Kick-off: lathe tending cell

We are starting a machine tending cell: a six-axis arm behind a safety fence that loads and unloads a CNC lathe from pallets. Lathe builders will buy it and deliver it with their own machines. We plan 150 a year, at a middle price.

**The work.** The first blank is a stainless tee body of 1.7 kg, 135 mm high. It has a 52 mm bore open at the top, a 48 mm spigot 20 mm long underneath, and a side port that reaches 62 mm from its axis. At least 80 blanks must last from one operator visit to the next. The lathe may stand empty only for the swap itself.

**The arm.** Payload is 20 kg including the tool. The tool face is ISO 9409-1-63-4-M6, because buyers will fit other tools. Placing must repeat within 0.1 mm. Arm, tool and air control together stay under 300 kg, for a shop crane. A blank must stay gripped if the air fails.

**The site.** With its doors shut, the cell fits in 4.4 m across the lathe by 3.3 m deep. Service staff need a way in on both sides of the lathe, at least 0.7 m clear. At the right rear, the fence can be fixed only to the lathe's wall. The operator changes pallets from the aisle with a hand truck: forks 85 mm high when lowered, 540 mm across, 160 mm wide each, 115 mm of lift. Coolant and swarf get everywhere. Supplies are 400 V three-phase and air at 6 bar.

**Safety.** Reach distances follow ISO 13857, and interlocks follow ISO 14119.

**Our shop.** We are machine builders with our own machining and steel fabrication. Our boring head ends at 100 mm diameter and 150 mm depth, and we cut no gears except plain spur gears.

# The design

**What the brief asks of the arm**

Two cases size the arm. One is 20 kg at full stretch. The other is the farthest blank, picked low down. Around them stand three awkward conditions: swarf, a pallet truck, and a lathe that must not wait for a trip to the pallet.

**Two pallets, one on each side of the arm**

The nests lie at a pitch of 161 by 188 mm. One pallet for 80 blanks would be 8 by 10. Beside the arm, with its near row 50 mm in front of the arm's axis, its far corner would lie 2.32 m away, beyond this arm. Two pallets of 8 by 6 hold 96 blanks, and the far corner comes to 1.83 m.

The arm stands between them on a 255 mm pedestal. The grippers' axis is 265 mm ahead of the wrist centre, so at the far corner the wrist has to reach 1,562 mm out and about 400 mm below J2. That is 1,468 mm from J2. An upper arm of 790 mm and a forearm of 835 mm, set 250 mm above the elbow, give 790 + 872 = 1,662 mm.

**Swapping at the chuck**

A single gripper would leave the chuck empty for a round trip to the pallet. Two grippers sit back to back on a beam instead. One takes the finished part, J6 turns 180 degrees in about 0.3 s at 615 degrees/s, plus its ramps, and the other loads the blank.

Each gripper has a 60 mm piston that pulls a wedge with three slanted pins. At 6 bar the piston gives 0.6 × π/4 × (60² − 14²) = 1,600 N. The jaws travel 6 mm each, and the fingers start on a 48 mm circle, which leaves 2 mm of room in the 52 mm bore. Pallet pins and nests use up 0.5 mm each.

A spring in the piston gives about 270 N at the gripping point when the air fails. The slope of 1 in 2 doubles that to 540 N on the bore, before friction in the wedge. At a friction of 0.1 this holds 54 N, against a blank of 17 N.

**Hoses through the wrist**

Hoses outside the wrist would wind up as J6 turns and catch on the lathe door. This wrist hangs on one side arm, so its axis stays free for four air hoses and a sensor cable. They end in a rotary union with a slip ring.

The J5 and J6 motors sit in the forearm. Each drives a spur pair, a shaft in the side arm and a hypoid set. J6 adds a bevel pair. Hypoid and bevel gears come from a gear cutter as lapped pairs.

**Torque, axis by axis**

Link masses are estimates until castings are weighed.

- **J1:** it carries no weight, only inertia, about 200 kg m² stretched. A peak of 2,450 N m reaches 195 degrees/s in about 0.28 s. The motor gives 12 × 119 = 1,430 N m before losses, against 980 rated. The reducer's bearings take 3,920 N m of tilt. J2's peak of 3,060 plus 0.15 m × 2,900 N of weight and inertia at J2 makes about 3,500.
- **J2:** 9.81 × (38 × 0.40 + 40 × 0.90 + 4.5 × 0.80 + 17 × 1.36 + 5 × 1.66 + 20 × 1.91) = 1,221 N m, against 1,225 rated. The 4.5 kg are the valve box behind the elbow, bent from aluminium sheet. In steel it would weigh 7 kg, and full payload at full stretch would lie about 1% over. The motor gives 12 × 145 = 1,740 before losses, so no balancer is needed.
- **J3:** about 400 N m, against 600.
- **J4:** about 55 N m with the wrist bent, against 110.
- **J5:** 1.91 N m × 63.6, with 59% left after friction, gives 72 N m. It needs its own 50, plus 20 that J6 puts on it through the bevel pair.
- **J6:** 1.91 × 51.8 × 0.58 = 57 N m, against 40.

J1 to J3 use cycloidal reducers and J4 a hollow strain wave unit. All motors have brakes and absolute encoders, and are IP67.

**Castings: iron below, aluminium above**

Base and turret are grey iron, where mass costs no lifting torque. Upper arm, elbow casing, forearm and wrist arm are A356, since their weight loads J2 and counts toward the crane limit. All are sand cast: 150 a year doesn't pay for dies. That asks for draft, cores that can be held, and 3 mm of stock on machined faces.

The cycloidal reducers' pilots are 146 to 199 mm across, beyond the boring head, so they are ground. The hypoid pinions' seats lie about 200 mm deep in the wrist arm, also out of its reach, and are jig-ground from the J5 seat.

**When it runs past its range**

Stretched and at full speed, the links hold ½ × 200 × 3.4² = 1,160 J about J1. A rigid stop would pass that into the castings. An unhardened C45 pin of 28 mm bends instead, and at J2 one of two steel cups folds. Both are renewed after a crash. A pin of 26 mm would take about 1,060 J by estimate, and could fall short with full payload at full stretch. One of 28 mm takes 1,060 × (28/26)³ = 1,320 J if it bends as far, and loads the castings a quarter harder. It hangs 164 mm from the J1 axis, clear of the pad for J1's zero pin. Pin and cups are still to be tested, and so is J1's reducer, which a folding cup tilts with 62 kN × 0.132 m = 8.2 kN m. That is twice the 3,920 N m that its bearings take. Before release, the cups must be redrawn to fold below (3,920 − 0.15 × 2,900) / 0.132 = 26 kN, since weight and inertia at J2 tilt the reducer too. That takes about 2.4 times the stroke, and so about 9 degrees of J2's range at each end. Otherwise J1 needs a larger reducer.

**Gates, doors and fence**

Hinged gates would sweep 1.67 m of the aisle. These gates slide up 380 mm on profile rails, and two 100 N gas springs carry each gate's 200 N. That opens 390 mm above the floor. Blanks stand 248 mm high on the pallet, and the truck raises them by 110 at most.

The truck enters between skids 90 mm high. Flared guides bring the pallet over two pins.

Posts are 50 × 50 × 6 tube, welded and powder coated. Panels are tube frames with mesh of 22 by 100 mm, and a clear pane behind the screen. A hinged door closes each side of the lathe. The right one ends on a post that a bracket holds off the floor, with holes for ten M8 screws into the lathe's wall.

**Cables**

The harness rises through a 54 mm pipe on the J1 axis, where it twists. It crosses J2 and J3 in loops and passes J4 through a 35 mm pipe. Brackets hold it at the joints. Across J2, J3 and J4 it lies in a closed polyurethane sleeve. The controller stands in its own cabinet and plugs in at the back of the base.

**Assembly and service**

Turret, J1 reducer and base go together first. Then come J2, upper arm, elbow, forearm and wrist. Elbow, wrist and grippers are built on the bench. Two long bolts release a whole gripper. Reamed holes and pins set the axes' zero positions again after a repair.

**Check against the brief**

- **150 a year:** the processes suit it, but the shop's hours per cell have to be worked out against three cells a week. **Cost:** not costed, so a middle price isn't shown until parts and hours are priced.
- **80 blanks:** met, 96. The far corner is within reach. The nearest nests, 0.41 m from J1, need the wrist turned back toward the arm, and that path is to be tested.
- **Swap only:** met while the cell runs. A pallet change that outlasts a machining cycle makes the lathe wait. The controller frees a gate only right after a swap, which leaves a cycle, less the arm's trip to the pallet, for the change; whether a longer wait is acceptable is a question for the buyer.
- **20 kg:** not shown yet. The estimate leaves 4 N m in hand at J2 at full stretch, and holds with the load's centre within 140 mm of the flange, since the wrist's own parts ask about 2 N m of J5. At the grippers' axis, 165 mm out, 20 kg alone would ask 52 N m of J5's 50. Gripper and two blanks weigh about 9 kg. With so little in hand at J2 and J5, the weighed castings and wrist must confirm it before release. If they are heavier, they must be lightened, or the axis needs a stronger drive.
- **Tool face:** met for bolts, pilot and dowel: four M6 on 63 mm, 40 mm and 6 mm. Another tool needs a hole in its middle, because the rotary union is 30 mm wide and stands 22 mm out of the face. Closed tools need a loose aluminium spacer that repeats pilot and dowel in front of the union. It isn't in the model yet, and must be drawn before such tools can be fitted. A tool's pilot may reach 8 mm into it, so it is 22 + 8 + 2 = 32 mm thick. Screws 32 mm longer go through tool and spacer into the flange. The 32 mm come off the 140 mm above, and its 0.4 kg off the payload.
- **0.1 mm:** to be tested. Slack in the bevel pair alone is worth up to 0.09 mm at the fingertips. The other gears add theirs, so before a blank goes in, the controller always brings J5 and J6 each into place turning slowly the same way, which costs a little time.
- **Under 300 kg:** met by estimate, 260 kg.
- **Grip without air:** met by calculation with the arm at rest, about three times the blank's weight before friction in the wedge; during a hard stop, to be tested.
- **4.4 × 3.3 m:** met, 3.95 × 2.95 m over feet, bracket and screen, but without the controller's cabinet, whose place is still to be laid out.
- **0.7 m passages:** met, about 0.8 m at the narrower door.
- **Right rear fixing:** met, the post hangs on the lathe's wall, 340 mm off the floor.
- **Pallet truck:** met on a level floor, with 5 mm over the lowered forks.
- **Supplies:** met, with 400 V motors and grippers sized at 6 bar.
- **Coolant and swarf:** to be tested. The forearm's window stays open, and three drains let coolant out.
- **ISO 14119:** guard locks on both gates and both doors, tongues on one-way screws; the stop circuit is to be tested.
- **ISO 13857:** missed over the top of the fence, beside the doors and behind the gates' top edges. Through the mesh it is met, with about 20 mm in hand: the openings are 22 − 3 = 19 mm wide and ask for 120 mm to the hazard. A gripper at the outer nests comes within about 200 mm, and the valve box on the elbow within about 140. Openings of 96 mm would ask for 850. So do three slots: 2 × 22 = 44 mm at the right door's hinges, about 32 mm at the left door's free edge, and 47 − 20 = 27 mm between a gate's top edge and the panel behind it. A gripper comes within about 250 mm of the first two and 400 mm of the third. Strips must narrow all three to 20 mm or less, which asks for 120. Over the top, a fence of 1,940 mm counts as one of 1,800, and asks for up to 800 mm to parts higher than 1 m. Above the front nests the valve box on the elbow comes within about 0.14 m of the fence, at a height of about 1.25 m. How high the fence must be, and how far the arm must keep behind it, have to be worked out together. The model below has neither that nor the strips yet, and fence, strips and space limit hold up its release, as do J2's cups and the weighing.

Other trade-offs remain. The arm must stand while a gate is open. It can reach past the front fence, so the controller limits its space, with a safety-rated function that allows for the stopping distance. That distance is still to be measured. J5 has only 2 N m in hand, with a friction of 0.1 assumed in the hypoid teeth. That friction must be measured, and if it is higher, J5 needs a larger motor. In one sense of rotation, J5 and J6 can't both run at full speed, because J6's motor also turns with J5 and would pass 5,500 rpm.

design.py (build123d, millimetres) builds the pieces and their assembly, and ends with product, the parts list, where each made piece names the folder of its shop programs. Its other words: bodies: what moves as one, the first standing still; joins: how the copies of a body hold; joints: a tree, each at 0 in the pose drawn; stops: copies that meet at the end of a range; loops: pins that close a linkage; couples: gears, screws, belts and cables; springs: their two ends; order: each copy with the way it comes from, and how far; show: about six seconds of the product at work; stands: false if it is held, hung or bolted down; mounted: what a wall, door or bench holds; yearly: how many are made in a year; spec: the ratings, loads, sizes and flows of such a product; drives: what moves each axis; tools: tool points with their payload; harnesses: wires and cables with their ends, holds and runs, cut to length; tolerances: datums, sizes and fits that matter, by piece. Part 1 of 7:

FILE: design.py
"""Machine tending cell: a six-axis hollow-wrist arm with a double gripper, between two pallet bays in a mesh fence."""
import math
from bisect import bisect
from functools import cache
from itertools import accumulate
from typing import NamedTuple

from build123d import *


# ---- Axes
PEDESTAL_H = 255
J2_OUT, J2_UP = 150, 525
UPPER_ARM, ELBOW_UP, FOREARM, FLANGE_OUT = 790, 250, 835, 100
J1_RANGE, J2_RANGE, J4_RANGE, J5_RANGE, J6_RANGE = (-170, 170), (-160, 100), (-200, 200), (-140, 140), (-450, 450)
J3_RANGE = (-80, 190)

# ---- Common
STOCK = 3  # on the machined faces of castings
DRAFT, BLEND = 1.5, 5
LEAD_IN = 0.5
GAP = 0.2  # between parts that turn past each other
SLIP, RUN = 0.04, 0.1  # off the diameter of a pilot, and of what slides or turns
PITCH = {3: 0.5, 4: 0.7, 5: 0.8, 6: 1, 8: 1.25, 10: 1.5, 12: 1.75, 16: 2}
CLEAR = {3: 3.4, 4: 4.5, 5: 5.5, 6: 6.6, 8: 9, 10: 11, 12: 13.5, 16: 18}
HEAD = {3: (5.5, 2.5), 4: (7, 3), 5: (8.5, 4), 6: (10, 5), 8: (13, 6), 10: (16, 8), 12: (18, 10), 16: (24, 14)}  # ISO 4762: head, key
BUTTON = {4: (7.6, 2.2), 5: (9.5, 2.75)}  # ISO 7380: head, height
SINK = {4: 8, 5: 10, 6: 11, 8: 15, 10: 18, 12: 20}
FOOT_WASHER, CAPTIVE = (17, 30, 3), {4: (12, 1), 5: (10, 1), 6: (12, 1.6), 10: (20, 2)}  # ISO 7089; diameter and thickness of the captive washers of ISO 10673
SHEET, BRACKET_SHEET, GUIDE_SHEET, PLATE, FOOT_PLATE, PEDESTAL_PLATE = 1.9, 3.04, 4.76, 6.35, 9.53, 19.05  # stock gauges
CORD, SQUEEZED = 2, 0.8  # O-rings of the grease rooms, and the share of a cord that is left
DOWEL, DOWEL_DEPTH, DOWEL_SLIP = 6, 7, 0.02  # a dowel is pressed into one piece and slips into the other
PIN_POSITION = 0.02  # the zone in which the holes of J5's drive pin lie, from the register of their joint
# Mastering: a pin through the turret sets J1; for J2 to J5 a gauge enters a reamed hole in each link; J6 has the flange's dowel
ZERO_PIN, ZERO_PIN_R, ZERO_HOLE = 6, 139, (4, 6)
# Hard stops lie just beyond each end of the controller's range. Those of J1 and J2 yield, and are renewed after a crash
OVERRUN = 2
STOP_PIN, STOP_PIN_SHANK = (28, 85), (30, 45)  # diameter and length of the part that bends, and of the part in the turret
# J2: the lug of the upper arm folds a steel cup at 62 kN; 14.5 of stroke take 900 J, against 890 at full speed, before the arm nears the turret's disc
CRUSH_D, CRUSH_BORE, CRUSH_L, CRUSH_FLOOR, CRUSH_OVERRUN = 19, 12.8, 40, 4, 1
STOP_BLOCK, STOP_BLOCK_H, STOP_BLOCK_SCREWS, STOP_BLOCK_DOWELS, STOP_DOWEL = (114, 150), 20, 30, 76, (12, 36)  # its sides from the J2 axis; pitches of screws and dowels
# J3: the lug meets a buffer pin
BUFFER_D, BUFFER_SEAT_X, ARM_BUFFER = 26, 86, (12, 12, 22)  # thread, its length, height of the pin


class Motor(NamedTuple):
    """AC servo motor with brake and absolute encoder; the flange face is z = 0 and the shaft points up."""
    square: float
    pilot: float
    circle: float
    screw: int
    flange: float
    body: float
    brake: float
    cap: float
    cap_d: float
    shaft: float
    shaft_l: float
    key: float
    watts: int
    torque: float
    grams: int
    plugs: tuple  # the way that its plugs come out
    pilot_h: float = 3
    cord: float = 1.5  # of the O-ring round its pilot


MOTOR_A = Motor(130, 110, 145, 8, 14, 125, 40, 36, 108, 24, 38, 8, 2500, 12, 10500, (0, 0, 1), 5, CORD)  # J1 and J2
MOTOR_B = MOTOR_A._replace(body=70, brake=32, cap=28, shaft_l=28, watts=1200, torque=5.7, grams=6500, plugs=(-1, 0, 0))  # J3
MOTOR_C = Motor(80, 70, 90, 5, 8, 82, 30, 25, 70, 16, 30, 5, 750, 2.4, 3000, (0, 0, -1))  # J4
MOTOR_D = Motor(60, 50, 70, 4, 7, 105, 28, 24, 56, 10, 30, 3, 600, 1.91, 2100, (0, 0, -1))  # J5 and J6
MOTOR_SHOULDER = 6
SOCKET_PITCH, SOCKET_L, SOCKET_BOX = 28, 10, (60, 26, 40)
SNUG, PRESS = 0.02, 0.04  # a shaft is so much under its gear's bore, and so much over the bore that it is pressed into
LIGHT_PRESS = 0.02  # off the bores that hold small bearings, pins and sleeves; the thin 6800 and 6816 take half


class Reducer(NamedTuple):
    """Two-stage cycloidal reducer with its own main bearings; the case's seating face is z = 0 and the output is up."""
    flange_d: float
    flange: float
    case_circle: float
    case_screws: int
    case_screw: int
    pilot: float
    below: float
    above: float
    carrier: float
    carrier_circle: float
    carrier_screws: int
    carrier_screw: int
    bore: float
    ratio: float
    torque: int
    grams: int


REDUCER_1, J1_TILT = Reducer(250, 20, 230, 14, 10, 199, 27, 46, 180, 140, 9, 12, 73, 36.75, 1176, 19500), 3920  # size 120, and the N m of tilt that its bearings take
REDUCER_2 = Reducer(221, 22, 200, 16, 10, 176, 50, 30, 160, 128, 12, 10, 30, 145, 1225, 13900)
REDUCER_3 = Reducer(183, 19, 165, 16, 8, 146, 40, 30, 130, 104, 9, 10, 30, 141, 600, 8900)
REDUCER_PILOT_H, CARRIER_PILOT_H, CASE_ROOM = 14, 3, 2  # the seats are H7; behind its pilot a case has machined room all round
DECK_RING, HUB_RING = 90, 56  # bores of the O-rings inside the carriers' bolt circles

# Hollow strain wave unit, size 40
WAVE_D, WAVE_FLANGE, WAVE_CIRCLE, WAVE_BODY, WAVE_BELOW, WAVE_ABOVE = 175, 14, 158, 140, 40, 30
WAVE_BORE, WAVE_SHAFT, WAVE_OUT_D, WAVE_OUT_CIRCLE, WAVE_IN_D, WAVE_IN_CIRCLE, WAVE_IN_L = 46, 55, 118, 88, 64, 55, 8
WAVE_SCREWS, WAVE_RATIO = 12, 50
WAVE_DOWEL_CIRCLE = 104


class Gear(NamedTuple):
    """Spur gear with its teeth from z = 0 up, and its hub below them."""
    module: float
    teeth: int
    width: float
    hub: float
    hub_l: float
    bore: float
    key: float = 0
    screw: int = 0  # a set screw through the hub, square to the key


# Spur stages
J1_PINION, J1_WHEEL = Gear(2, 24, 16, 40, 16, MOTOR_A.shaft, MOTOR_A.key, 6), Gear(2, 78, 16, 80, 12, 64)
J4_PINION, J4_WHEEL = Gear(1.5, 40, 12, 28, 12, MOTOR_C.shaft, MOTOR_C.key, 5), Gear(1.5, 58, 12, 74, 3, 44)
MOTOR_GEAR, SHAFT_GEAR = Gear(0.8, 34, 12, 18, 10, MOTOR_D.shaft, MOTOR_D.key, 4), Gear(0.8, 44, 12, 20, 10, 12)
MOTOR_GEARS, SHAFT_GEARS = {"J5": MOTOR_GEAR._replace(teeth=25), "J6": MOTOR_GEAR}, {"J5": SHAFT_GEAR._replace(teeth=53), "J6": SHAFT_GEAR}  # both pairs on the same centres
J1_CENTRES, J4_CENTRES, WRIST_CENTRES = (a.module * (a.teeth + b.teeth) / 2 for a, b in ((J1_PINION, J1_WHEEL), (J4_PINION, J4_WHEEL), (MOTOR_GEAR, SHAFT_GEAR)))
BACKLASH, LAPPED = 0.025, 0.005  # of the module, off each spur gear, and off each gear of a lapped pair
BEVEL_MODULE, BEVEL_PINION, BEVEL_WHEEL, BEVEL_FACE = 2, 18, 36, 10


class Hypoid(NamedTuple):
    """A ring of teeth round the J5 axis, and the threaded pinion that passes it at x, z."""
    teeth: int
    starts: int
    x: float
    z: float
    ring: tuple  # radii of the teeth
    thread: tuple  # y from and to


HYPOIDS = {"J5": Hypoid(60, 2, 96.5, 31, (38, 49), (-41, -22.5)), "J6": Hypoid(40, 2, 99, -19, (24, 32), (-28, -13))}
HYPOID_MODULE, PINION_R = 1.1, 7.5  # two starts lead at 8.3 degrees, so that either axis can be pushed back with its brake lifted

# ---- Cable brackets
TIE_HOLES, TIE_FOOT, TIE_BACK, TIE_TONGUE, TIE_LENGTHS = 20, (34, 8), 15, 14, (62, 150)

# ---- Base
FOOT, FOOT_H, FOOT_CORNER, FOOT_BOLTS = 343, 25, 18, 298
BASE_R, BASE_SHOULDER_R, BASE_SHOULDER_Z, BASE_NECK_R, BASE_NECK_Z, BASE_H = 166, 151, 215, 138, 240, 301
BASE_WALL, BASE_DECK, BASE_COLLAR_R = 10, 22, 129
J1_STOP_R, J1_STOP_TURN, J1_STOP_Z = 164, -13, 9  # the stop pin hangs under the middle of the tower
J1_RIB, ZERO_PAD = (24, 172, 255), (44, 146)  # opposite the pin: width, reach and top of the rib; width and reach of the pad behind it
PORT_W, PORT_H, PORT_Z, PORT_RIM, PORT_OUT = 216, 180, 120, 20, 1
PLATE_SCREWS = [(x, z) for x in (-97, 97) for z in (-78, 0, 78)]
J1_PIPE_D, J1_PIPE_BORE, J1_PIPE_COLLAR, J1_PIPE_CIRCLE = 60, 54, 92, 78
J1_PIPE_FLANGE, J1_PIPE_L = 6, 137
# Old grease leaves J1 under the reducer, by a passage in the deck between two carrier screws
SUMP_D, SUMP_R, OUTLET_TURN, OUTLET_D, OUTLET_PLUG = 6, 37, 100, 10, (12, 12)
MAIN_SOCKETS, MAIN_SOCKET, MAIN_SCREWS = [(-28, 16), (28, 16)], (43, 73), (32, 83)  # motors, and encoders with brakes; housings of size 10 B
TOOL_SOCKET_AT, AIR_INLET_AT, EARTH_AT, BASE_TIE_AT = (70, -42), (70, -4), (70, 40), (0, -60)
BATTERY_AT, BATTERY, BATTERY_SCREWS = (-70, 0), (30, 112, 56), 122

# ---- Turret
TURRET_UP = 305
DISC_R, DISC_H, DISC_EDGE = 155, 57, 18
J1_PAD_R, J1_PAD_Z, J1_PAD_LOW = 81, 68, 20
GEAR_ROOM_D, GEAR_ROOM_H = 168, 48
CENTRE_BEARING = (80, 100, 10)  # 6816 C3, tight on the centre gear and only snug in the turret, so that its thin rings keep their clearance
CENTRE_RELIEF = (93, 1)  # under its inner ring
J1_SEAL, J4_SEAL, WRIST_SEAL = (60, 80, 7), (40, 62, 7), (70, 85, 8)
SHOULDER_R, MOTOR_BOSS_R, J2_MOTOR_X, SHOULDER_X = 123, 92, -22, 90
TOWER_FRONT, TOWER_CHIN, TOWER_BACK = (266, 30), (150, 2), 82
RIB_X, RIB_BACK = 52, 14
RIB_FRONT, STOP_FACE_D = 195, 322  # the rib is faced with the shoulder, for the J2 stop block and the way of the lug
CARRIER_X = 106  # output faces of the J2 and J3 reducers
TOWER_WINDOW, TOWER_DEPTH = (184, 250, 42, 112), 74  # y and z from and to; its floor
TOWER_ROOM, TOWER_ROOM_X = [(104, 40, 12), (136, 40, 12), (136, 64, 10), (205, 64), (205, 100), (104, 100, 12)], (2, 56)  # the window's core reaches on into the tower
CLAMP_HOLES = [(93, -93), (-93, -93), (-93, 93)]  # they hold it on the mill
GREASE_PORTS = [(52, -58), (-30, -72)]
# The user's cables are tied to a plate that stands out behind the disc
CABLE_PLATE = [(45, -90, 3), (45, -128, 3), (76, -128, 3), (76, -188, 5), (105, -188, 5), (105, -90, 3)]
CABLE_PLATE_SCREWS, CABLE_PLATE_SPACER, CABLE_PLATE_TIES = [(55, -110), (77, -102)], (6.4, 12, 16), [(x, -170) for x in (84, 97)]

# ---- Upper arm: along it, y from and to, x from and to, fullness, parting
ARM_PARTING, ARM_WALL = 128, 7
ARM_ROWS = [(*row, 6, ARM_PARTING) for row in (
    (-108, -108, 108, 112, 194), (30, -106, 106, 112, 196), (150, -91, 90, 112, 198), (280, -89, 70, 112, 198), (460, -91, 60, 112, 198),
    (610, -94, 57, 112, 198), (690, -92, 70, 112, 182), (770, -88, 88, 112, 153), (878, -88, 88, 112, 142))]
ARM_HUBS = (108, 88)
ARM_HOLLOW = (150, 655)
ARM_LUGS = ((132, 15, 28, 92, 178), (122, 158, 22, 96, 135))  # J2 and J3: radius of the stops, degrees back from upright, width, x of its face, radius of its tip
ARM_THREADS = [(30, 177), (57, 177)]  # for the user's cable clamps
ARM_HUB_FLOOR = 128  # the screws bear here
ARM_RECESS = (156, 130)

# ---- Elbow casing
ELBOW_R, ELBOW_X = 100, 88
HEAD_R, HEAD_BACK, HEAD_FRONT, HEAD_FLOOR = 94, 98, 190, 113
WEB_X, WEB_FRONT, WEB_SLOT = -90, 187, (130, 162, 178, 204)
POCKET_X, POCKET_Y, POCKET_Z, POCKET_WALL, POCKET_FLOOR = -122, (92, 244), (-62, 82), 10, -30
STEP_X, STEP_Y, STEP_Z = -112, (140, 218), 138
ELBOW_ROOM = ((-78, 76), (108, 174), (-48, 128))
CABLE_HOLE, CABLE_IN, CABLE_OUT = 34, (132, 100), (-60, 150)
BUSH_BORE, BUSH_L, BUSH_FLANGE = 29, 10, (40, 3)
J4_OUT = HEAD_FRONT - WAVE_FLANGE + WAVE_ABOVE
J4_PIPE_D, J4_PIPE_BORE, J4_PIPE_L, J4_PIPE_COLLAR, J4_PIPE_RING = 40, 35, 112, (64, 5), 58
PILLARS, PILLAR_L = [(x, ELBOW_UP + z) for x in (-66, 66) for z in (-45, 45)], 65

# ---- Forearm; a section is x from and to, half its height, and the corner radii at both sides
FORE_L, FORE_WALL, FORE_FLANGE = 337, 5.5, 14
FORE_NECK, FORE_SECTION, FORE_SWELL = (-66, 66, 65, 62, 62), (-68, 126, 73, 62, 36), (45, 185)
FORE_WINDOW = (-6, 42, 165, 275)  # x and y from and to
FORE_BOLTS = [(x, side * z) for x, z in ((-44, 44.5), (16.5, 61.5)) for side in (1, -1)]
FORE_SLEEVE = (9, 12, 26)  # dowel sleeves round two of these screws tie wrist arm, motor plate and forearm together
MOTOR_PLATE, PLATE_CORD, PLATE_GROOVE = 14, 1.5, (46, 121.5, -49.5, 56.5, 22)  # the groove round the gear rooms: x and z from and to, radius
FORE_DRAIN, FORE_DRAINS = 12, [(0, 32, FORE_NECK[2]), (42, 195, FORE_SECTION[2]), (56, 326, FORE_SECTION[2])]  # x, y and depth of the floor: what comes in at the window runs out below
HOSE_BORE = 50
GLAND, GLAND_HEX, GLAND_H, HOSE_SLEEVE = (25, 1.5, 10), 30, 30, 11.5  # a gland in the motor plate grips the sleeve of the tool's hoses and shuts their way: its thread, pitch and length

# ---- Wrist, from the crossing of its axes
WRIST_BACK = J4_OUT + FORE_L + MOTOR_PLATE - FOREARM
WRIST_FLANGE, GEAR_POCKET = 30, 17
SHAFT_GEAR_ROOMS = (45.5, 39)
SIDE_IN, SIDE_OUT, SIDE_R = 52, 117, 62
SIDE_ROOT, SIDE_BAR, SIDE_BLEND = (58, 125, 70, 10, 34), (72, 123, 57, 14, 20), -130
WRIST_MOTOR_Z = 30.5
SHAFT_BEARING, PINION_BEARING, CROSS_BEARING, ROLLER_BEARING = (10, 19, 5), (12, 32, 10), (15, 35, 11), (60, 90, 13)  # 6800, 7201, 7202, crossed roller
SHIM, SHIM_RING, PINION_SHIM, WHEEL_SHIM = 0.5, (15, 21), (22, 32), (60, 70)  # every hypoid and bevel gear has one, picked to set its mesh
SHAFT_STOP, PINION_WAY, SHAFT_WAY = -60, 24, 37  # front of the pinions' bearings; the bores before and behind their seat
PINION_NUT, LOCK_RING, LOCK_NOSE = (22, 4, 1), (36, 14, 1.5), 4.5  # diameter, length and pitch
PINION_COLLAR, PINION_THREAD_L, PINION_TAIL, TAIL_SLOT = 17, 6, (10, 18), 12
J5_BEARING_X, WRIST_ROOM_D, RETAINER_H, RETAINER_BORE = 64, 108, 6.5, 80
RETAINER_CIRCLE, HUB_CIRCLE, COVER_CIRCLE = 98, 51, 116
SHAFT_D, CROSS_PIN, DRIVE_PIN, HUB_PIN_L = 16, 4, 5, 40
HUB_PILOT, HUB_SCREWS, FLANGE_SCREWS, NOSE_CIRCLE = 41, 12, 6, 102
WRIST_R, WRIST_REAR, WRIST_FRONT, WRIST_FLAT = 62, -42, 72, 50
FUNNEL_D, FUNNEL_END = 94, -23
BEVEL_ROOM_D, BEVEL_ROOM_FLOOR, J6_BEARING_Y = 76, -2, 57
SWIVEL_D, SWIVEL_ROTOR, SWIVEL_FRONT, SWIVEL_PORTS, COLLET = 38, 30, 14, 17, (8, 6)
SWIVEL_RING_AT, SWIVEL_SCREW_AT, SWIVEL_SOCKETS = -6, -16, 23
NOSE_D, NOSE_L, COVER_H, COVER_SPIGOT = 114, 14, 5, 6
FLANGE_D, FLANGE_H, FLANGE_BORE, TOOL_CIRCLE = 80, 12, 40, 63  # ISO 9409-1-63-4-M6

# ---- Double gripper; heights count from the beam's face
TOOL_OUT = 165
ADAPTER_D, ADAPTER_H = 94, 16
BEAM_W, BEAM_H, BEAM_FOOT = 46, 60, (76, 10)
BEAM_SLOT, BEAM_SCREWS = (22, 100), [(x, z) for x in (-32, 32) for z in (-14, 14)]
GRIP_D, GRIP_COVER, GRIP_CYLINDER, GRIP_HEAD, GRIP_CIRCLE, GRIP_PILOT = 94, 8, 68, 90, 76, 20
GRIP_TURN, GRIP_DOWEL_TURN = 15, 275  # so its air ports lie beside a bolt
PISTON_D, PISTON_H, ROD_D, STROKE, CHAMBER_LOW, PARTITION = 60, 16, 14, 12, 14, 4.5
# A spring in the piston keeps the grip when the air fails: 270 N at the gripping point, which holds three times the blank's weight
SPRING_WIRE, SPRING_D, SPRING_COILS, SPRING_FREE, SPRING_FITTED = 3.5, 38, 3, 49, 23
SPRING_ROOM, PISTON_CUP, CUP_FLOOR = 40, 46, 4
# The sensor sees the wedge's collar only from 2 to 8.5 of the stroke; a blank is gripped at 4, so it is off both when released and when the jaws find nothing
SENSOR_D, SENSOR_PITCH, SENSOR_L, SENSOR_Z, SENSOR_GAP, WEDGE_COLLAR = 5, 0.5, 28, 56.5, 0.6, (58, 5.5)
HEAD_PILOT, HEAD_DOWEL_TURN, ROD_PILOT = (66, 2.5), 135, 4  # the head is centred and clocked on the cylinder, the wedge centred on the rod
CHIP_COVER_D, CHIP_COVER_CIRCLE, JAW_STEP, GRIP_DRAIN = 48, 36, 12.6, 3  # the jaws' inner ends slide under a cover; coolant leaves at the floor of the wedge room
PISTON_RING, ROD_RING = (55, 2.5), (14, 1.5)  # O-rings: bore, cord
WEDGE_D, WEDGE_H, WEDGE_ROOM, WEDGE_SLOPE, WEDGE_PIN, WEDGE_PIN_L, PIN_SEAT_L = 52, 14, 60, 0.5, 8, 32, 12
JAW_W, JAW_IN, JAW_OUT, JAW_LOW, JAW_TOP, JAW_PIN_R = 16, 6, 44, 74, 94, 19
RIBS, RIB_H, RIB_W, RIB_PITCH = 3, 2.5, 1.5, 5  # square flanks
FINGER_FOOT, FINGER_R, FINGER_TOP, FINGER_SCREWS = 6, 24, 134, (16.5, 38)

# ---- Valve box, from the J3 axis; places on its panel are back from the front edge and up from the middle
BOX_X, BOX_Z, BOX_DEPTH, BOX_BEVEL, BOX_LIP = (-175, 93), (112, 338), 185, 42, 20
BOX_SHEET = 2.03  # aluminium, since J2 has little torque to spare
BOX_WINDOW = [(48, 126, 8), (48, 290, 8), (-48, 290, 8), (-48, 182, 8), (-86, 182, 8), (-86, 126, 8)]
HOOD_SCREWS, BREATHER_X = ((-148,), (-148, 66)), 62  # below and above
PANEL_MID = 222
GAUGES, GAUGE_D = [(36, w) for w in (-70, 70)], 42
REGULATORS, REGULATOR_D = [(36, w) for w in (-16, 16)], 26
SWITCHES, SWITCH = [(v, w) for v in (88, 128) for w in (-48, 48)], (16, 40)
THROTTLES, THROTTLE_D = [(162, w) for w in (-75, -28, 19, 66)], 22
TERMINAL, TERMINAL_SCREWS = ((14, 174), (-88, 78), 30), [(64, 0), (108, -78), (108, 68)]
VALVES, VALVE = [(116, -62), (116, -38)], (104, 18, 34)
WORK_PORTS, SUPPLY_PORT, TERMINAL_SOCKET = [(v, w) for v in (132, 146) for w in (10, 24)], (100, 0), (96, 58)
BOARD, BOARD_HOLES, BOARD_AT, STANDOFF = (70, 50, 1.6), (60, 40), (92, 280), 8
CHANNELS, COIL_OHMS = (1, 2, 3, 4), 580
VALVE_NETS, HELD_NETS = [f"{kind}{k}" for kind in ("COIL", "SWITCH") for k in CHANNELS], ["HELD1", "HELD2"]
TOOL_NETS = ["+24V", "0V", *VALVE_NETS, *HELD_NETS]

# ---- Cell
FRONT_Y, REAR_Y, OUTER_X, INNER_X, FENCE_H = -1270, 70, 1800, 250, 1940
POST, POST_WALL, POST_FOOT, ANCHORS = 50, 6, (160, 80), 120
ANCHOR_SINK = 27  # ISO 10642 M12 screws in drop-in anchors lie flush, under the centre panel and the swing of the doors
COLUMN, COLUMN_AT, COLUMN_H = 60, (210, -1130), 1935
COLUMN_HOLE, COLUMN_OUTLET = 24, 60
LEFT_WING, RIGHT_WING = (-1435, 1025), (1915, 1465)
WALL_BRACKET, WALL_BRACKET_LOW = (300, 200), 340
UPRIGHT_W, FRAME, FRAME_WALL, KICK_H, PANEL_LOW, FRONT_PANEL_LOW, MID_RAIL = 30, 20, 2, 100, 12, 560, 1005
PANEL_BOLTS = (250, 850, 1800)
MESH, WIRE, PANE, PANE_SCREWS = (22, 100), 3, 4, 300  # openings up to 20 wide ask for 120 to the hazard
LEFT_DOOR, DOOR_AJAR = 890, 18
DOOR_SWING = {"left": 103, "right": 116.2}  # until its upright meets the post
DOOR_LOCK_IN = 45  # a door is locked at its mid rail, so far from its edge
STRIKE_H, STRIKE_BEND, STRIKE_STOP, STRIKE_DROP = 90, 9, 30, 17  # the stop lies beside and above the tongue, the lock's screws below it
HINGE_D, HINGE_L, HINGE_PIN, HINGE_RING, HINGE_REACH, HINGE_HEIGHTS = 16, 50, 9, 1.5, 22, (420, 1560)
TOP_RAIL, FORK_H, FORK_L, FORK_BOLT = 35, 42, 46, 30
GATE_W, GATE_Z, GATE_LIP, GATE_NOTCH, GATE_LIFT = 1670, (10, 715), 20, (95, 80), 380
GATE_DRAINS, GATE_HOOKS = 725, (535, 12)
CARRIAGES, KNOB_Z, STOP_D, STOP_H = (146, 391), 600, 16, 24
RAIL_W, RAIL_H, RAIL_PITCH, RAIL_HOLES = 20, 17.5, 60, 12  # profile rail 20
CARRIAGE_H, CARRIAGE_W, CARRIAGE_L, CARRIAGE_HOLES = 30, 44, 77.5, (32, 36)
LATCH_W, LATCH_DEPTH, LATCH_BOLTS, LATCH_SLOT = 195, 19, 150, 36
ACTUATOR, INTERLOCK_X, INTERLOCK_SCREWS, INTERLOCK_GRIP = (60, 24, 18), 690, 44, 11.8
LOCK, LOCK_SLOT, TONGUE, LOCK_DROP = (60, 84, 30), (22, 6, 26), (16, 3, 22), 57  # guard lock; the tongue's width, thickness and reach into it; how far a gate's lock hangs under it
STATION, STATION_AT, STATION_BUTTONS = (40, 130, 45), (296, 1400), 44  # emergency stop and reset, beside the screen
STRUT_AT, STRUT_ROD, STRUT_TUBE, STRUT_L, LUG = (40, -31), 10, 22, 455, (24, 38, 60)  # gas springs beside the posts, their length with the gate shut
GUIDE_X, GUIDE_L, GUIDE_H, GUIDE_FLANGE = (318, 1626), 1210, 160, 70
FLARE_L, FLARE_ANGLE, FLARE_LOW = 40, 30, 36  # guides and end stops bring the pallet within reach of its pins
END_STOP, END_PLAY = (60, 150), 3
END_SET_BACK = 2  # the pallet's end flanges stay behind its skirts, which meet the end stops at any lift of the truck up to 145
PALLET_W, PALLET_L, PALLET_Y = 1290, 1180, -520
SKID_W, SKID_H, SKID_PITCH = 30, 90, 322  # a pallet truck goes between the skids, and lifts under two cross bearers
PALLET_Z, PALLET_PIN_D, PALLET_PIN_AT = SKID_H + FRAME + BRACKET_SHEET, 20, (45, 376)  # the pin on its guide
COLUMNS, ROWS, COLUMN_PITCH, ROW_PITCH = 8, 6, 161, 188
WORK_D, WORK_BORE, WORK_H, WORK_SPIGOT, WORK_PORT = 62, 52, 135, 48, 38
PEDESTAL_DECK, PEDESTAL_ISLAND = 18, 290  # the top plate is faced to this round an island under the hollow base
PEDESTAL_TOP, PEDESTAL_BASE, LEG, LEG_WALL, LEG_R, LEG_SPLAY = 370, (540, 640), 60, 4, 212, 10
SCREEN, SCREEN_Z, VESA = (405, 245, 40), 1438, 100
DROP_AT, DROP_D, DROP_HEAD, DROP_ROOT = (60, -1378), 48, (2040, 116, 72), 1800  # the head: height, diameter, width


# ======== Modelling helpers ========
X, Y, Z, ORIGIN = Vector(1, 0, 0), Vector(0, 1, 0), Vector(0, 0, 1), Vector(0, 0, 0)
ADD, SUBTRACT, INTERSECT = Mode.ADD, Mode.SUBTRACT, Mode.INTERSECT


def facing(at, way, across=None):
    """The plane through a point whose normal is `way`."""
    return Plane(Vector(at), x_dir=across or (Y if abs(Vector(way).X) > 0.9 else X), z_dir=way)


def seat(at, way, across=None):
    """The place of a piece whose z points along `way`."""
    return facing(at, way, across).location


def circle_of(at, way, across, count, start=0):
    """Points on a bolt circle."""
    turns = [math.radians(start + 360 * k / count) for k in range(count)]
    return [facing(at, way).from_local_coords((across / 2 * math.cos(t), across / 2 * math.sin(t), 0)) for t in turns]


def moved(points, by):
    return [Vector(p) + by for p in points]


def outline(points, plane=Plane.XY):
    """A face through corners (u, v) or (u, v, radius)."""
    face = Face(Wire.make_polygon([(p[0], p[1], 0) for p in points]))
    for u, v, radius in (p for p in points if len(p) == 3 and p[2]):
        face = face.fillet_2d(radius, [min(face.vertices(), key=lambda c: math.hypot(c.X - u, c.Y - v))])
    return plane * (face if face.normal_at().Z > 0 else -face)


def oblong(u0, u1, v0, v1, radius=0):
    return [(u0, v0, radius), (u1, v0, radius), (u1, v1, radius), (u0, v1, radius)]


def prism(points, plane, low, high, mode=ADD):
    """Extrudes an outline between two heights over a plane."""
    extrude(outline(points, plane.offset(low)), high - low, dir=plane.z_dir, mode=mode)


def turn(profile, plane=Plane.XY, mode=ADD):
    """Revolves corners (radius, height) about the plane's normal."""
    revolve(outline(profile, Plane(plane.origin, x_dir=plane.x_dir, z_dir=-plane.y_dir)), Axis(plane.origin, plane.z_dir), mode=mode)


def stepped(outside, inside=(), lead=LEAD_IN):
    """The profile of a turned piece from its steps (diameter, from, to), with a lead-in on every outer corner."""
    wall = [(d / 2, z) for d, *ends in outside for z in ends]
    bore = [(d / 2, z) for d, *ends in inside for z in ends] or [(0, wall[0][1]), (0, wall[-1][1])]
    points = [Vector(p) for p in dict.fromkeys(wall + bore[::-1])]
    profile = []
    for a, b, c in zip(points[-1:] + points, points, points[1:] + points[:1]):
        outer = lead and b.X > 0 and (b - a).cross(c - b).Z > 0 and min((b - a).length, (c - b).length) > 2 * lead
        profile += [b + (a - b).normalized() * lead, b + (c - b).normalized() * lead] if outer else [b]
    return [(p.X, p.Y) for p in profile]


def grooved(d, low, high, nominal, cord, inside=False, at=None):
    """Steps of a round face with the groove of an O-ring that seals on the diameter `nominal`."""
    middle, width = (low + high) / 2 if at is None else at, round(1.3 * cord, 1)
    floor = nominal + 2 * SQUEEZED * cord * (1 if inside else -1)
    return [(d, low, middle - width / 2), (floor, middle - width / 2, middle + width / 2), (d, middle + width / 2, high)]


def rod(at, way, d, length, mode=ADD):
    add(Solid.make_cylinder(d / 2, length, facing(at, way)), mode=mode)


def block(x, y, z, mode=ADD):
    add(Solid.make_box(x[1] - x[0], y[1] - y[0], z[1] - z[0], Plane((x[0], y[0], z[0]))), mode=mode)


def drafted(points, plane, low, high, parting=0, mode=ADD, rims=(0, 0)):
    """A prism that narrows both ways from the mould's parting; rims are the radii round its two ends."""
    first, *rest = (extrude(outline(points, plane.offset(parting)), abs(end - parting), dir=plane.z_dir * math.copysign(1, end - parting), taper=DRAFT, mode=Mode.PRIVATE).solid()
                    for end in (low, high) if end != parting)
    solid = first.fuse(*rest).solid() if rest else first
    for k, radius in zip((0, -1), rims):
        solid = solid.fillet(radius, solid.faces().sort_by(Axis(plane.origin, plane.z_dir))[k].edges()) if radius else solid
    add(solid, mode=mode)


def inside_corners(part, where=lambda middle: True):
    """The sharp edges at which two faces of a casting meet in a hollow."""
    sides = {}
    for face in part.faces():
        for edge in face.edges():
            sides.setdefault(edge, []).append(face)
    corners = [(edge, *(face.normal_at(edge @ 0.5) for face in faces)) for edge, faces in sides.items() if len(faces) == 2 and edge.length > 0.01 and where(edge @ 0.5)]
    return ShapeList(edge for edge, a, b in corners if a.get_angle(b) > 20 and part.solid().is_inside(edge @ 0.5 + (a - b).normalized() * 0.2))


def barrel(radius, low, high, parting=0, edge=0):
    """The profile of a cast boss with its draft and rounded rims."""
    slope = math.tan(math.radians(DRAFT))
    waist = [(radius, parting)] if low < parting < high else []
    return [(0, low), (radius - abs(low - parting) * slope, low, edge), *waist, (radius - abs(high - parting) * slope, high, edge), (0, high)]


def bent(points, thickness, radius, plane=Plane.XY):
    """The section of bent sheet: the points are corners of one face, and the metal lies to their left."""
    line = [Vector(p) for p in points]
    ways = [(b - a).normalized() for a, b in zip(line, line[1:])]
    near, far = [], []
    for p, a, b in zip(line, ways[:1] + ways, ways + ways[-1:]):
        side = a.cross(b).Z
        q = p + Z.cross(a + b) * (thickness / (1 + a.dot(b)))
        near.append((p.X, p.Y, abs(side) > 1e-6 and radius + thickness * (side > 0)))
        far.append((q.X, q.Y, abs(side) > 1e-6 and radius + thickness * (side < 0)))
    return outline(near + far[::-1], plane)


class Cut(NamedTuple):
    """Round features that a tool makes from the side `way`: from `over` above each point to `depth` below it."""
    name: str
    kind: str  # plane (a square), face, pocket, seat, drill, flat (drilled with a flat floor), bore (finished with the boring head), ream or tap
    d: float
    depth: float
    way: Vector
    points: list
    over: float = 0
    core: float = 0  # diameter that is already open
    through: bool = False
    boss: float = 0  # diameter that is left standing
    fine: float = 0  # the pitch of a fine thread
    countersink: float = 0  # its diameter, at 90 degrees
    point: float = 0  # length of the drill's cone

    @property
    def pitch(self):
        return self.fine or PITCH[self.d]


def faced(name, d, way, point, core=0, over=STOCK + 1):
    return Cut(name, "face", d, 0, way, [Vector(point)], over, core)


def bored(name, d, depth, way, point, core=0):
    return Cut(name, "seat", d, depth, way, [Vector(point)], core=core)


def pocket(name, d, depth, way, points, core=0, over=0):
    return Cut(name, "pocket", d, depth, way, moved(points, ORIGIN), over, core)


def ring_recess(name, bore, way, point, core=0, cord=CORD):
    """A face O-ring lies against its outer wall."""
    return pocket(f"O-ring recess of the {name}", bore + 2 * cord + 0.4, SQUEEZED * cord, way, [point], core)


def sealed(name, d, depth, way, point, core=0, cord=CORD, through=False):
    """A seat with an O-ring, 1 wider than its spigot, round its mouth."""
    low = SQUEEZED * cord
    return [ring_recess(name, d + 1, way, point, core, cord), bored(name, d, depth - low, way, Vector(point) - way * low, core)._replace(through=through)]


def drilled(name, d, depth, way, points, through=True, kind="drill"):
    return Cut(name, kind, d, depth, way, moved(points, ORIGIN), through=through)


def tapped(name, d, depth, way, points, through=False, fine=0):
    return drilled(name, d, depth, way, points, through, "tap")._replace(fine=fine)


def dowelled(name, way, points, d=DOWEL, depth=DOWEL_DEPTH, through=False):
    return drilled(name, d, depth, way, points, through, "ream")


def zero_hole(axis, way, point):
    return dowelled(f"zero hole of {axis}", way, [point], *ZERO_HOLE)._replace(over=STOCK)


def machine(cuts):
    """Takes the cuts out of the part being built; seats get a lead-in, and blind threads a deeper core hole."""
    for cut in cuts:
        r = cut.d / 2
        bevelled = cut.countersink / 2 - r if cut.countersink else LEAD_IN * (cut.kind == "seat")
        mouth = [(r, -bevelled), (r + bevelled, 0)] if bevelled else [(r, cut.over)]
        floor = [(cut.boss / 2, -cut.depth - cut.point), (r, -cut.depth)]
        if cut.kind == "tap" and not cut.through:
            core, end = r - cut.pitch / 2, -cut.depth - 2 * cut.pitch
            floor = [(0, end), (core, end), (core, -cut.depth), (r, -cut.depth)]
        if cut.kind == "plane":
            tool = Solid.extrude(outline(oblong(-r, r, -r, r)), Z * cut.over)
        else:
            tool = Solid.revolve(outline([*floor, *mouth, (cut.boss / 2, cut.over)], Plane.XZ), 360, Axis.Z)
        add([seat(p, cut.way) * tool for p in cut.points], mode=SUBTRACT)


def flank(module, teeth, backlash=BACKLASH):
    """Points (radius, angle from the tooth's middle) of a 20 degree involute: root, start, middle and tip."""
    pitch = module * teeth / 2
    base, root, tip = pitch * math.cos(math.radians(20)), pitch - 1.25 * module, pitch + module
    involute = lambda r: math.tan(math.acos(min(base / r, 1))) - math.acos(min(base / r, 1))
    start = max(base, root)
    return [(r, (math.pi / 2 - backlash) / teeth + involute(pitch) - involute(r)) for r in (root, start, (start + tip) / 2, tip)]


def at_angle(radius, angle):
    return Vector(radius * math.cos(angle), radius * math.sin(angle), 0)


def gear_outline(gear):
    """Spur teeth, the first one on x."""
    step, edges = 2 * math.pi / gear.teeth, []
    for k in range(gear.teeth):
        left, right, onward = ([at_angle(r, turn * step + side * a) for r, a in flank(gear.module, gear.teeth)] for turn, side in ((k, -1), (k, 1), (k + 1, -1)))
        edges += [Edge.make_three_point_arc(*side[1:]) for side in (left, right)]
        edges += [Edge.make_line(a, b) for a, b in (left[:2], right[:2], (left[3], right[3]), (right[0], onward[0])) if a != b]
    face = Face(Wire(edges))
    return face if face.normal_at().Z > 0 else -face


def regular(across, sides):
    """Corners of a hexagon or octagon from its width across flats."""
    return [tuple(at_angle(across / 2 / math.cos(math.pi / sides), (2 * k + 1) * math.pi / sides))[:2] for k in range(sides)]


def around(at, w, h, radius=0):
    return oblong(at[0] - w / 2, at[0] + w / 2, at[1] - h / 2, at[1] + h / 2, radius)


def grid(w, h, at=(0, 0)):
    """The four corners of a rectangle."""
    return [p[:2] for p in around(at, w, h)]


def raised(points, z):
    return [Vector(x, y, z) for x, y in points]


def folded(u, v, thickness, legs, radius=None):
    """A sheet on the XY plane with its legs (way out, from, to, height) bent up; u and v are outside sizes."""
    radius = radius or thickness
    bend = thickness + radius
    inset = lambda way: bend * any(leg[0] == way for leg in legs)
    block((u[0] + inset(-X), u[1] - inset(X)), (v[0] + inset(-Y), v[1] - inset(Y)), (0, thickness))
    for way, start, end, height in legs:
        edge, along = max(way.dot(Vector(a, b)) for a in u for b in v), Y if way.X else X
        section = bent([(edge - bend - 1, 0), (edge, 0), (edge, height)], thickness, radius, Plane(along * start, x_dir=way, z_dir=way.cross(Z)))
        extrude(section, end - start, dir=along)


def tube(w, h, wall, low, high):
    prism(around((0, 0), w, h, 1.5 * wall), Plane.XY, low, high)
    prism(around((0, 0), w - 2 * wall, h - 2 * wall, 0.5 * wall), Plane.XY, low, high, SUBTRACT)


def sunk(name, screw, depth, through, way, points):
    """Counterbores and clearance holes for cap screws."""
    return [pocket(f"counterbores of the {name}", SINK[screw], depth, way, points), drilled(name, CLEAR[screw], through, way, points)]


def keyway(shaft, key):
    """Width and reach from the axis of a DIN 6885 keyway in a hub."""
    return key, shaft / 2 + {3: 1.4, 5: 2.3, 8: 3.3}[key]


def cross_section(x, y0, y1, z0, z1, n, mid, slope, side):
    """The outline across X at x: y0 to y1 wide at height mid, z0 to z1 high. n: 2 an ellipse, 3 full, 6 nearly square; (above, below) if they differ. Both halves lean in from mid by slope, the draft."""
    y, half, edges = (y0 + y1) / 2, (y1 - y0) / 2, []
    for high, power in zip((z1 - mid, z0 - mid), n if isinstance(n, tuple) else (n, n)):
        if abs(high) < 1e-6:
            edges.append(Edge.make_line((x, y1, mid), (x, y0, mid)))
            continue
        lean = min(slope * abs(high), 0.6 * half)
        turns = [k * math.pi / 400 for k in range(401)]
        rise = [abs(math.sin(t)) ** (2 / power) if 0 < k < 400 else 0 for k, t in enumerate(turns)]
        fine = [Vector(x, y + (half - lean * r) * math.copysign(abs(math.cos(t)) ** (2 / power), math.cos(t)), mid + high * r) for t, r in zip(turns, rise)]
        run = [0, *accumulate((b - a).length for a, b in zip(fine, fine[1:]))]
        spots = [(bisect(run, s := run[-1] * k / 12) - 1, s) for k in range(1, 12)]
        points = [fine[0], *(fine[i] + (fine[i + 1] - fine[i]) * ((s - run[i]) / (run[i + 1] - run[i])) for i, s in spots), fine[-1]]
        ways = [Vector(0, -lean, way * high).normalized() * (run[-1] / 12) for way in (1, -1)]
        edges.append(Edge.make_spline(points, ways, parameters=list(range(13)), scale=False))
    return Wire([edges[side < 0], Edge.make_line((x, y0, mid), (x, y1, mid))] if side else edges)


def rounded(s, depth, how):
    """Rows that close the end s over depth: a "dome", a barrel about "y" or "z" (which narrows at its tip, for draft), or "flat" with an edge of that radius."""
    x, y0, y1, z0, z1, n, mid = s
    y, out = (y0 + y1) / 2, []
    for f in (0.12, 0.2, 0.3, 0.4, 0.5, 0.6, 0.7, 0.8, 0.87, 0.93, 0.97, 0.99, 1):
        fy, fz = {"dome": (f, f), "y": (1, f), "z": (f, 1 - (1 - f) ** 4 * 1.3), "flat": (1, 1)}[how]
        edge = abs(depth) * (1 - f) * (how == "flat")
        out.append((x + depth * (1 - math.sqrt(1 - f * f)), y + (y0 - y) * fy + edge, y + (y1 - y) * fy - edge, mid + (z0 - mid) * fz + edge, mid + (z1 - mid) * fz - edge, n, mid))
    return out


def even(rows):
    """Rows at even steps, on curves that pass through the given ones and never overshoot them: a loft through uneven sections bulges."""
    flat = [(*r[:5], *(r[5] if isinstance(r[5], tuple) else (r[5], r[5])), r[6]) for r in rows]
    steps = [math.hypot(b[0] - a[0], max(abs(v - u) for u, v in zip(a[1:5], b[1:5]))) for a, b in zip(flat, flat[1:])]
    rates = [[(v - u) / h for u, v in zip(a, b)] for a, b, h in zip(flat, flat[1:], steps)]
    slopes = [rates[0], *([2 * p * q / (p + q) if p * q > 0 else 0 for p, q in zip(a, b)] for a, b in zip(rates, rates[1:])), rates[-1]]
    out, count = [], min(max(round(sum(steps) / 15), 20), 40)
    for i in range(count):
        s, k = i * sum(steps) / (count - 1), 0
        while k < len(steps) - 1 and s > steps[k]:
            s, k = s - steps[k], k + 1
        t, h = s / steps[k], steps[k]
        r = [(1 + 2 * t) * (1 - t) ** 2 * a + t * (1 - t) ** 2 * h * p + t * t * (3 - 2 * t) * b + t * t * (t - 1) * h * q for a, b, p, q in zip(flat[k], flat[k + 1], slopes[k], slopes[k + 1])]
        out.append((*r[:5], (r[5], r[6]), r[7]))
    return out


def laid(rows, wall, start, end, past):
    rows = [(*r[:5], r[5] if len(r) > 5 else 2.5, r[6] if len(r) > 6 else (r[3] + r[4]) / 2) for r in rows]
    if wall:
        slope = lambda k, i: (rows[min(k + 1, len(rows) - 1)][i] - rows[max(k - 1, 0)][i]) / (rows[min(k + 1, len(rows) - 1)][0] - rows[max(k - 1, 0)][0])
        rows = [(r[0], *(r[i] + wall * math.hypot(1, slope(k, i)) * (1 if i % 2 else -1) for i in range(1, 5)), *r[5:]) for k, r in enumerate(rows)]
    for way, how in ((1, start), (-1, end)):
        first, rest = (rows[0], rows[1:]) if way > 0 else (rows[-1], rows[-2::-1])
        first = (first[0] + way * (wall if how else -past * bool(wall)), *first[1:])
        rows = ((rounded(first, way * max(how[0] - wall, 1), how[1]) if how else [first]) + rest)[::way]
    return even(rows)


def body(rows, wall=0.0, start=None, end=None, side=0, past=1.0, draft=1.5, at=Plane.XY):
    """A smooth solid along X through rows (x, y0, y1, z0, z1, n, mid); n and mid may be left off; mid = z0 (a flat bottom) is for solid bodies with square or dome ends only.
    start, end: (depth, "dome", "y", "z" or "flat") closes that end inside the first or last x, round or with an edge radius, and the next row lies further in than depth; None cuts it square and leaves it open.
    With wall: the room inside, which runs past an open end. side: 1 or -1 gives only what lies above or below mid; a room then reaches 1 past it, so that a half shell is the one less the other. at: where X, Y and Z lie."""
    rows = [(*r[:6], r[6] - side * bool(wall)) for r in laid(rows, wall, start, end, past)]
    near = [(rows[max(k - 1, 0)], rows[min(k + 1, len(rows) - 1)]) for k in range(len(rows))]
    steep = [min(math.hypot(1, max(abs(b[1] - a[1]), abs(b[2] - a[2])) / (b[0] - a[0])), 4) for a, b in near]
    return Solid.make_loft([at * cross_section(*r, math.tan(math.radians(draft)) * s, side) for r, s in zip(rows, steep)])


# ======== Castings ========
J2_AT = Vector(0, J2_OUT, J2_UP - TURRET_UP)  # in the turret
J1_MOTOR_AT = Vector(-J1_CENTRES, 0, J1_PAD_Z)
J4_AT = Vector(0, HEAD_FRONT, ELBOW_UP)  # in the elbow casing
J4_MOTOR_AT = Vector(0, HEAD_BACK, ELBOW_UP - J4_CENTRES)
DECK_Z = TURRET_UP - REDUCER_1.above
WELL_Z = DECK_Z + CARRIER_PILOT_H
PORT_AT = Vector(0, -FOOT / 2, PORT_Z)
FOOT_HOLES = [Vector(x * FOOT_BOLTS / 2, y * FOOT_BOLTS / 2, 0) for x in (-1, 1) for y in (-1, 1)]
FOOT_DOWELS = [Vector(x * (FOOT_BOLTS / 2 + 9), y * (FOOT_BOLTS / 2 - 34), 0) for x in (-1, 1) for y in (-1, 1)]


def motor_holes(motor, at, way):
    return circle_of(at, way, motor.circle, 4, 45)


def case_holes(reducer, at, way):
    return circle_of(at, way, reducer.case_circle, reducer.case_screws)


def carrier_holes(reducer, at, way):
    return circle_of(at, way, reducer.carrier_circle, reducer.carrier_screws)


def motor_pad(name, motor, d, at, way, core=0, over=STOCK + 1):
    """A round face, with spot faces for the corners of the motor's flange."""
    return [faced(f"{name} motor pad", d, way, at, core, over), pocket("corners of the pad", 38, 0, way, motor_holes(motor, at, way), over=over)]


def motor_seat(name, motor, at, way, core=0, wall=0):
    """With `wall`, the pilot is cut through it from the reducer's side, in line with the reducer's seat."""
    pilot = [ring_recess(f"{name} motor pilot", motor.pilot + 1, way, at, core, motor.cord), bored(f"{name} motor pilot", motor.pilot, wall, -way, at - way * wall, core)._replace(through=True)]
    return [*(pilot if wall else sealed(f"{name} motor pilot", motor.pilot, motor.pilot_h + 1, way, at, core, motor.cord)),
            tapped(f"{name} motor screws", motor.screw, motor.screw + 5, way, motor_holes(motor, at, way))]


def reducer_seat(name, reducer, face, at, way):
    """The recess for a reducer's flange in the face `face`, its pilot, the room for its case, and its screws."""
    seat_h, core = REDUCER_PILOT_H + 1, reducer.pilot - 10
    return [pocket(f"recess of the {name} flange", reducer.flange_d + 2, (face - at).length, way, [face], core),
            *sealed(f"{name} reducer pilot", reducer.pilot, seat_h, way, at, core),
            pocket(f"room for the {name} case", reducer.pilot - 2 * CASE_ROOM, reducer.below + CASE_ROOM - seat_h, way, [at - way * seat_h], core),
            tapped(f"{name} reducer screws", reducer.case_screw, 2 * reducer.case_screw + 3, way, case_holes(reducer, at, way))]


def buffer_seats(lug, travel, axis_at):
    """The places of the two pins between which a lug of the upper arm travels."""
    radius, angle, width, *_ = lug
    beyond = math.degrees(math.asin((width + BUFFER_D) / 2 / radius)) + OVERRUN
    return [axis_at + X * BUFFER_SEAT_X + (Z * radius).rotate(Axis.X, angle + end) for end in (min(travel) - beyond, max(travel) + beyond)]


def buffer_cuts(buffer, way, points, over):
    thread, length, _ = buffer
    return [pocket("seats of the buffer pins", BUFFER_D + 2, 0, way, points, over=over), tapped("buffer pins", thread, length + 3, way, points)]


# Cable brackets: the middle of the foot, the way the tongue points, and the way from the tongue to the screws
TIES = {"turret rear": (Vector(0, -52, J1_PAD_Z), Z, -Y), "turret side": (Vector(SHOULDER_X, 32, 86), X, Y),
        "shoulder": (Vector(ARM_HUB_FLOOR, 0, -27), X, -Z), "elbow": (Vector(ARM_HUB_FLOOR, 0, UPPER_ARM + 26), X, Z),
        "casing side": (Vector(ELBOW_X - 2, CABLE_IN[0] + 37, CABLE_IN[1]), X, Y), "casing rear": (Vector(0, HEAD_BACK, ELBOW_UP + 41), -Y, Z),
        "forearm": (Vector(-9, WRIST_BACK - MOTOR_PLATE, 40), -Y, Z), "wrist": (Vector(-29, 0, FUNNEL_END - 2.5), -Z, -X)}


def tie_holes(name):
    at, way, back = TIES[name]
    return [at + way.cross(back) * side * TIE_HOLES / 2 for side in (-1, 1)]


def tie_seat(name, over=6):
    at, way, _ = TIES[name]
    return [pocket("spot face of the cable bracket", 44, 0, way, [at], over=over), tapped("cable bracket screws", 5, 9, way, tie_holes(name))]

@cache
def base_body():
    half, corner = FOOT / 2, FOOT / 2 - FOOT_CORNER
    with BuildPart() as base:
        plan = [(s * u, s * v) for s in (1, -1) for u, v in ((half, -corner), (half, corner), (corner, half), (-corner, half))]
        drafted(plan, Plane.XY, -STOCK, FOOT_H + 2, -STOCK)
        turn([(0, 0), (BASE_R + 2, 0), (BASE_SHOULDER_R, BASE_SHOULDER_Z, 30), (BASE_NECK_R + 2, BASE_NECK_Z, 12), (BASE_NECK_R, BASE_H + STOCK),
              (BASE_COLLAR_R + 2, BASE_H + STOCK), (BASE_COLLAR_R, WELL_Z + STOCK, 3), (0, WELL_Z + STOCK)])
        drafted(oblong(-PORT_W / 2 - 6, PORT_W / 2 + 6, -FOOT, 0), Plane.XY, -STOCK, PORT_Z + PORT_H / 2 + 4, -STOCK)
        low = PORT_Z + PORT_H / 2
        for width, reach, top in (J1_RIB, (*ZERO_PAD, BASE_H + STOCK)):
            spread = (top - low) * math.tan(math.radians(DRAFT))
            drafted(oblong(-width / 2 - spread, width / 2 + spread, -reach - spread, -BASE_COLLAR_R - 4, 4), Plane.XY.rotated((0, 0, J1_STOP_TURN)), low, top, low)
        block((-FOOT, FOOT), (-FOOT - 1, -half - PORT_OUT - STOCK), (-STOCK, BASE_H), SUBTRACT)
        fillet(inside_corners(base.part), 3)
    return base.part


@cache
def base_core(prints=1):
    with BuildPart() as core:
        low = -STOCK - prints
        turn([(0, low), (BASE_R - BASE_WALL, low), (BASE_SHOULDER_R - BASE_WALL, BASE_SHOULDER_Z - 6, 20), (BASE_NECK_R - 14, DECK_Z - BASE_DECK - STOCK, 10),
              (J1_PIPE_D / 2 - STOCK, DECK_Z - BASE_DECK - STOCK), (J1_PIPE_D / 2 - STOCK, WELL_Z + STOCK + prints), (0, WELL_Z + STOCK + prints)])
        prism(oblong(PORT_RIM - PORT_W / 2, PORT_W / 2 - PORT_RIM, PORT_Z - PORT_H / 2 + PORT_RIM, PORT_Z + PORT_H / 2 - PORT_RIM, 12), Plane.XZ, 0, FOOT / 2 + PORT_OUT + STOCK + prints)
    return core.part


J1_STOP_WAY = Y.rotate(Axis.Z, J1_STOP_TURN)
J1_CASE = case_holes(REDUCER_1, ORIGIN, -Z)
J1_CARRIER = carrier_holes(REDUCER_1, Z * (DECK_Z - BASE_DECK), -Z)
J1_PIPE_SCREWS = circle_of(Z * (DECK_Z - BASE_DECK), -Z, J1_PIPE_CIRCLE, 4, 45)
PLATE_HOLES = [PORT_AT + Vector(x, -PORT_OUT, z) for x, z in PLATE_SCREWS]
OUTLET_WAY, OUTLET_R = X.rotate(Axis.Z, OUTLET_TURN), BASE_NECK_R + 2
J1_OUTLET = tapped("J1 grease outlet", OUTLET_PLUG[0], OUTLET_PLUG[1] + 3, OUTLET_WAY, [OUTLET_WAY * OUTLET_R + Z * (DECK_Z - BASE_DECK / 2)])
BASE_HOLES = [drilled("grease passage", OUTLET_D, OUTLET_R - SUMP_R, OUTLET_WAY, J1_OUTLET.points, False)._replace(point=0.3 * OUTLET_D), J1_OUTLET]
BASE_CUTS = [
    Cut("foot", "plane", FOOT + 20, 0, -Z, [ORIGIN], STOCK + 1),
    faced("underside of the deck", REDUCER_1.carrier, -Z, Z * (DECK_Z - BASE_DECK), J1_PIPE_D - 10),
    *sealed("seat of the cable pipe", J1_PIPE_D, BASE_DECK + CARRIER_PILOT_H, -Z, Z * (DECK_Z - BASE_DECK), J1_PIPE_D - 10, through=True),
    drilled("foot bolts", CLEAR[16], FOOT_H + 3, -Z, FOOT_HOLES),
    drilled("locating holes", 8, FOOT_H + 2, -Z, FOOT_DOWELS, kind="ream"),
    drilled("carrier screws", CLEAR[12], BASE_DECK + CARRIER_PILOT_H, -Z, J1_CARRIER),
    tapped("cable pipe screws", 5, 12, -Z, J1_PIPE_SCREWS),
    faced("collar", 2 * ZERO_PAD[1] + 8, Z, Z * BASE_H, 2 * BASE_COLLAR_R),
    faced("floor of the well", 2 * BASE_COLLAR_R - 6, Z, Z * WELL_Z, J1_PIPE_D - 10),
    bored("J1 carrier pilot", REDUCER_1.carrier, CARRIER_PILOT_H, Z, Z * WELL_Z, J1_PIPE_D - 10),
    dowelled("zero hole of J1", Z, [Z * BASE_H - J1_STOP_WAY * ZERO_PIN_R], ZERO_PIN, 12),
    ring_recess("J1 carrier", DECK_RING, Z, Z * DECK_Z, J1_PIPE_D - 10), drilled("grease sump", SUMP_D, BASE_DECK / 2, Z, [OUTLET_WAY * SUMP_R + Z * DECK_Z], False),
    pocket("spot faces of the foot bolts", 32, 0, Z, moved(FOOT_HOLES, Z * FOOT_H), over=3),
    Cut("seat of the connector plate", "plane", PORT_W + 40, 0, -Y, [PORT_AT - Y * PORT_OUT], STOCK + 1),
    tapped("connector plate screws", 6, 11, -Y, PLATE_HOLES)]


def make_base():
    with BuildPart() as base:
        add(base_body())
        add(base_core(), mode=SUBTRACT)
        machine(BASE_CUTS + BASE_HOLES)
    return base.part


@cache
def turret_body():
    y, z = J2_AT.Y, J2_AT.Z
    low, high = J2_MOTOR_X - STOCK, SHOULDER_X + STOCK
    with BuildPart() as disc:
        turn([(0, -STOCK), (DISC_R, -STOCK), (DISC_R, DISC_H + 1, DISC_EDGE), (0, DISC_H + 1)])
        drafted(oblong(-DISC_R - 9, DISC_R + 9, -20, DISC_H), Plane.YZ, -DISC_R - 1, DISC_R + 1, mode=INTERSECT)
    with BuildPart() as pad:
        nose, waist = -J1_CENTRES - J1_PAD_R, J1_PAD_R + 5
        prism([(nose, 1 - waist + 4, J1_PAD_R - 2), (0, -waist, J1_PAD_R), (RIB_X + 20, 3 - waist, 30), (RIB_X + 20, waist - 3), (0, waist), (nose, waist - 5, J1_PAD_R - 2)], Plane.XY, 0, 2 * J1_PAD_Z)
        drafted(oblong(-2 * waist, 2 * waist, J1_PAD_LOW, J1_PAD_Z + 7), Plane.YZ, nose - 1, RIB_X + 21, mode=INTERSECT)
    with BuildPart() as rib:
        drafted([(RIB_BACK - 2, 20), (RIB_FRONT, 20), (RIB_FRONT, z), (y, z), (y - SHOULDER_R + 4, z + 8, 10), (RIB_BACK - 2, z - 40, 60)], Plane.YZ, 0, high)
        block((-1, RIB_X), (0, RIB_FRONT + 1), (0, 2 * z), SUBTRACT)
    with BuildPart() as turret:
        add([disc.part, pad.part, rib.part])
        turn([(0, low), (MOTOR_BOSS_R, low, 4), (MOTOR_BOSS_R + 2, -14, 6), (SHOULDER_R + 2.5, -9, 8), (SHOULDER_R + 2.5, 0), (SHOULDER_R, high), (0, high)], facing(J2_AT, X))
        drafted([(TOWER_BACK, 2), (*TOWER_CHIN, 20), (*TOWER_FRONT, 24), (y + SHOULDER_R - 3, z), (TOWER_BACK, z)], Plane.YZ, -16, high - 5)
        extrude(outline(oblong(*TOWER_WINDOW, 14), Plane.YZ.offset(low)), TOWER_DEPTH - low, dir=X, taper=DRAFT, mode=SUBTRACT)
        fillet(inside_corners(turret.part, lambda p: p.Z < DISC_H + 1 and max(p.X, p.Y) < J1_PAD_R - 1 or p.X < low), BLEND)
        fillet(inside_corners(turret.part, lambda p: round(p.X, 2) == TOWER_DEPTH and p.Y > TOWER_BACK and p.Z > TOWER_WINDOW[2]), BLEND)
        fillet(inside_corners(turret.part, lambda p: p.Z > J1_PAD_Z and (round(p.X, 2) == RIB_X or 0 < p.X < RIB_X and p.Z < J1_PAD_Z + 8 and p.Y < J1_PAD_R + 5)), BLEND)
    return turret.part


@cache
def turret_cores(prints=1):
    with BuildPart() as gear_room:
        turn([(0, -STOCK - prints), (REDUCER_1.pilot / 2 - STOCK, -STOCK - prints), (REDUCER_1.pilot / 2 - STOCK, REDUCER_1.below - STOCK, 3),
              (GEAR_ROOM_D / 2 - STOCK, REDUCER_1.below - STOCK), (GEAR_ROOM_D / 2 - STOCK, GEAR_ROOM_H - STOCK, 3), (0, GEAR_ROOM_H - STOCK)])
    with BuildPart() as shoulder:
        low, high, mouth, room = J2_MOTOR_X - STOCK - prints, SHOULDER_X + STOCK + prints, MOTOR_A.pilot / 2 - 7, REDUCER_2.pilot / 2 - CASE_ROOM - STOCK
        turn([(0, low), (mouth, low), (mouth, J2_MOTOR_X + 24), (room, J2_MOTOR_X + 28, 8), (room, high), (0, high)], facing(J2_AT, X))
    with BuildPart() as tower:
        drafted(TOWER_ROOM, Plane.YZ, *TOWER_ROOM_X, sum(TOWER_ROOM_X) / 2, rims=(BLEND, BLEND))
    return gear_room.part, shoulder.part, tower.part
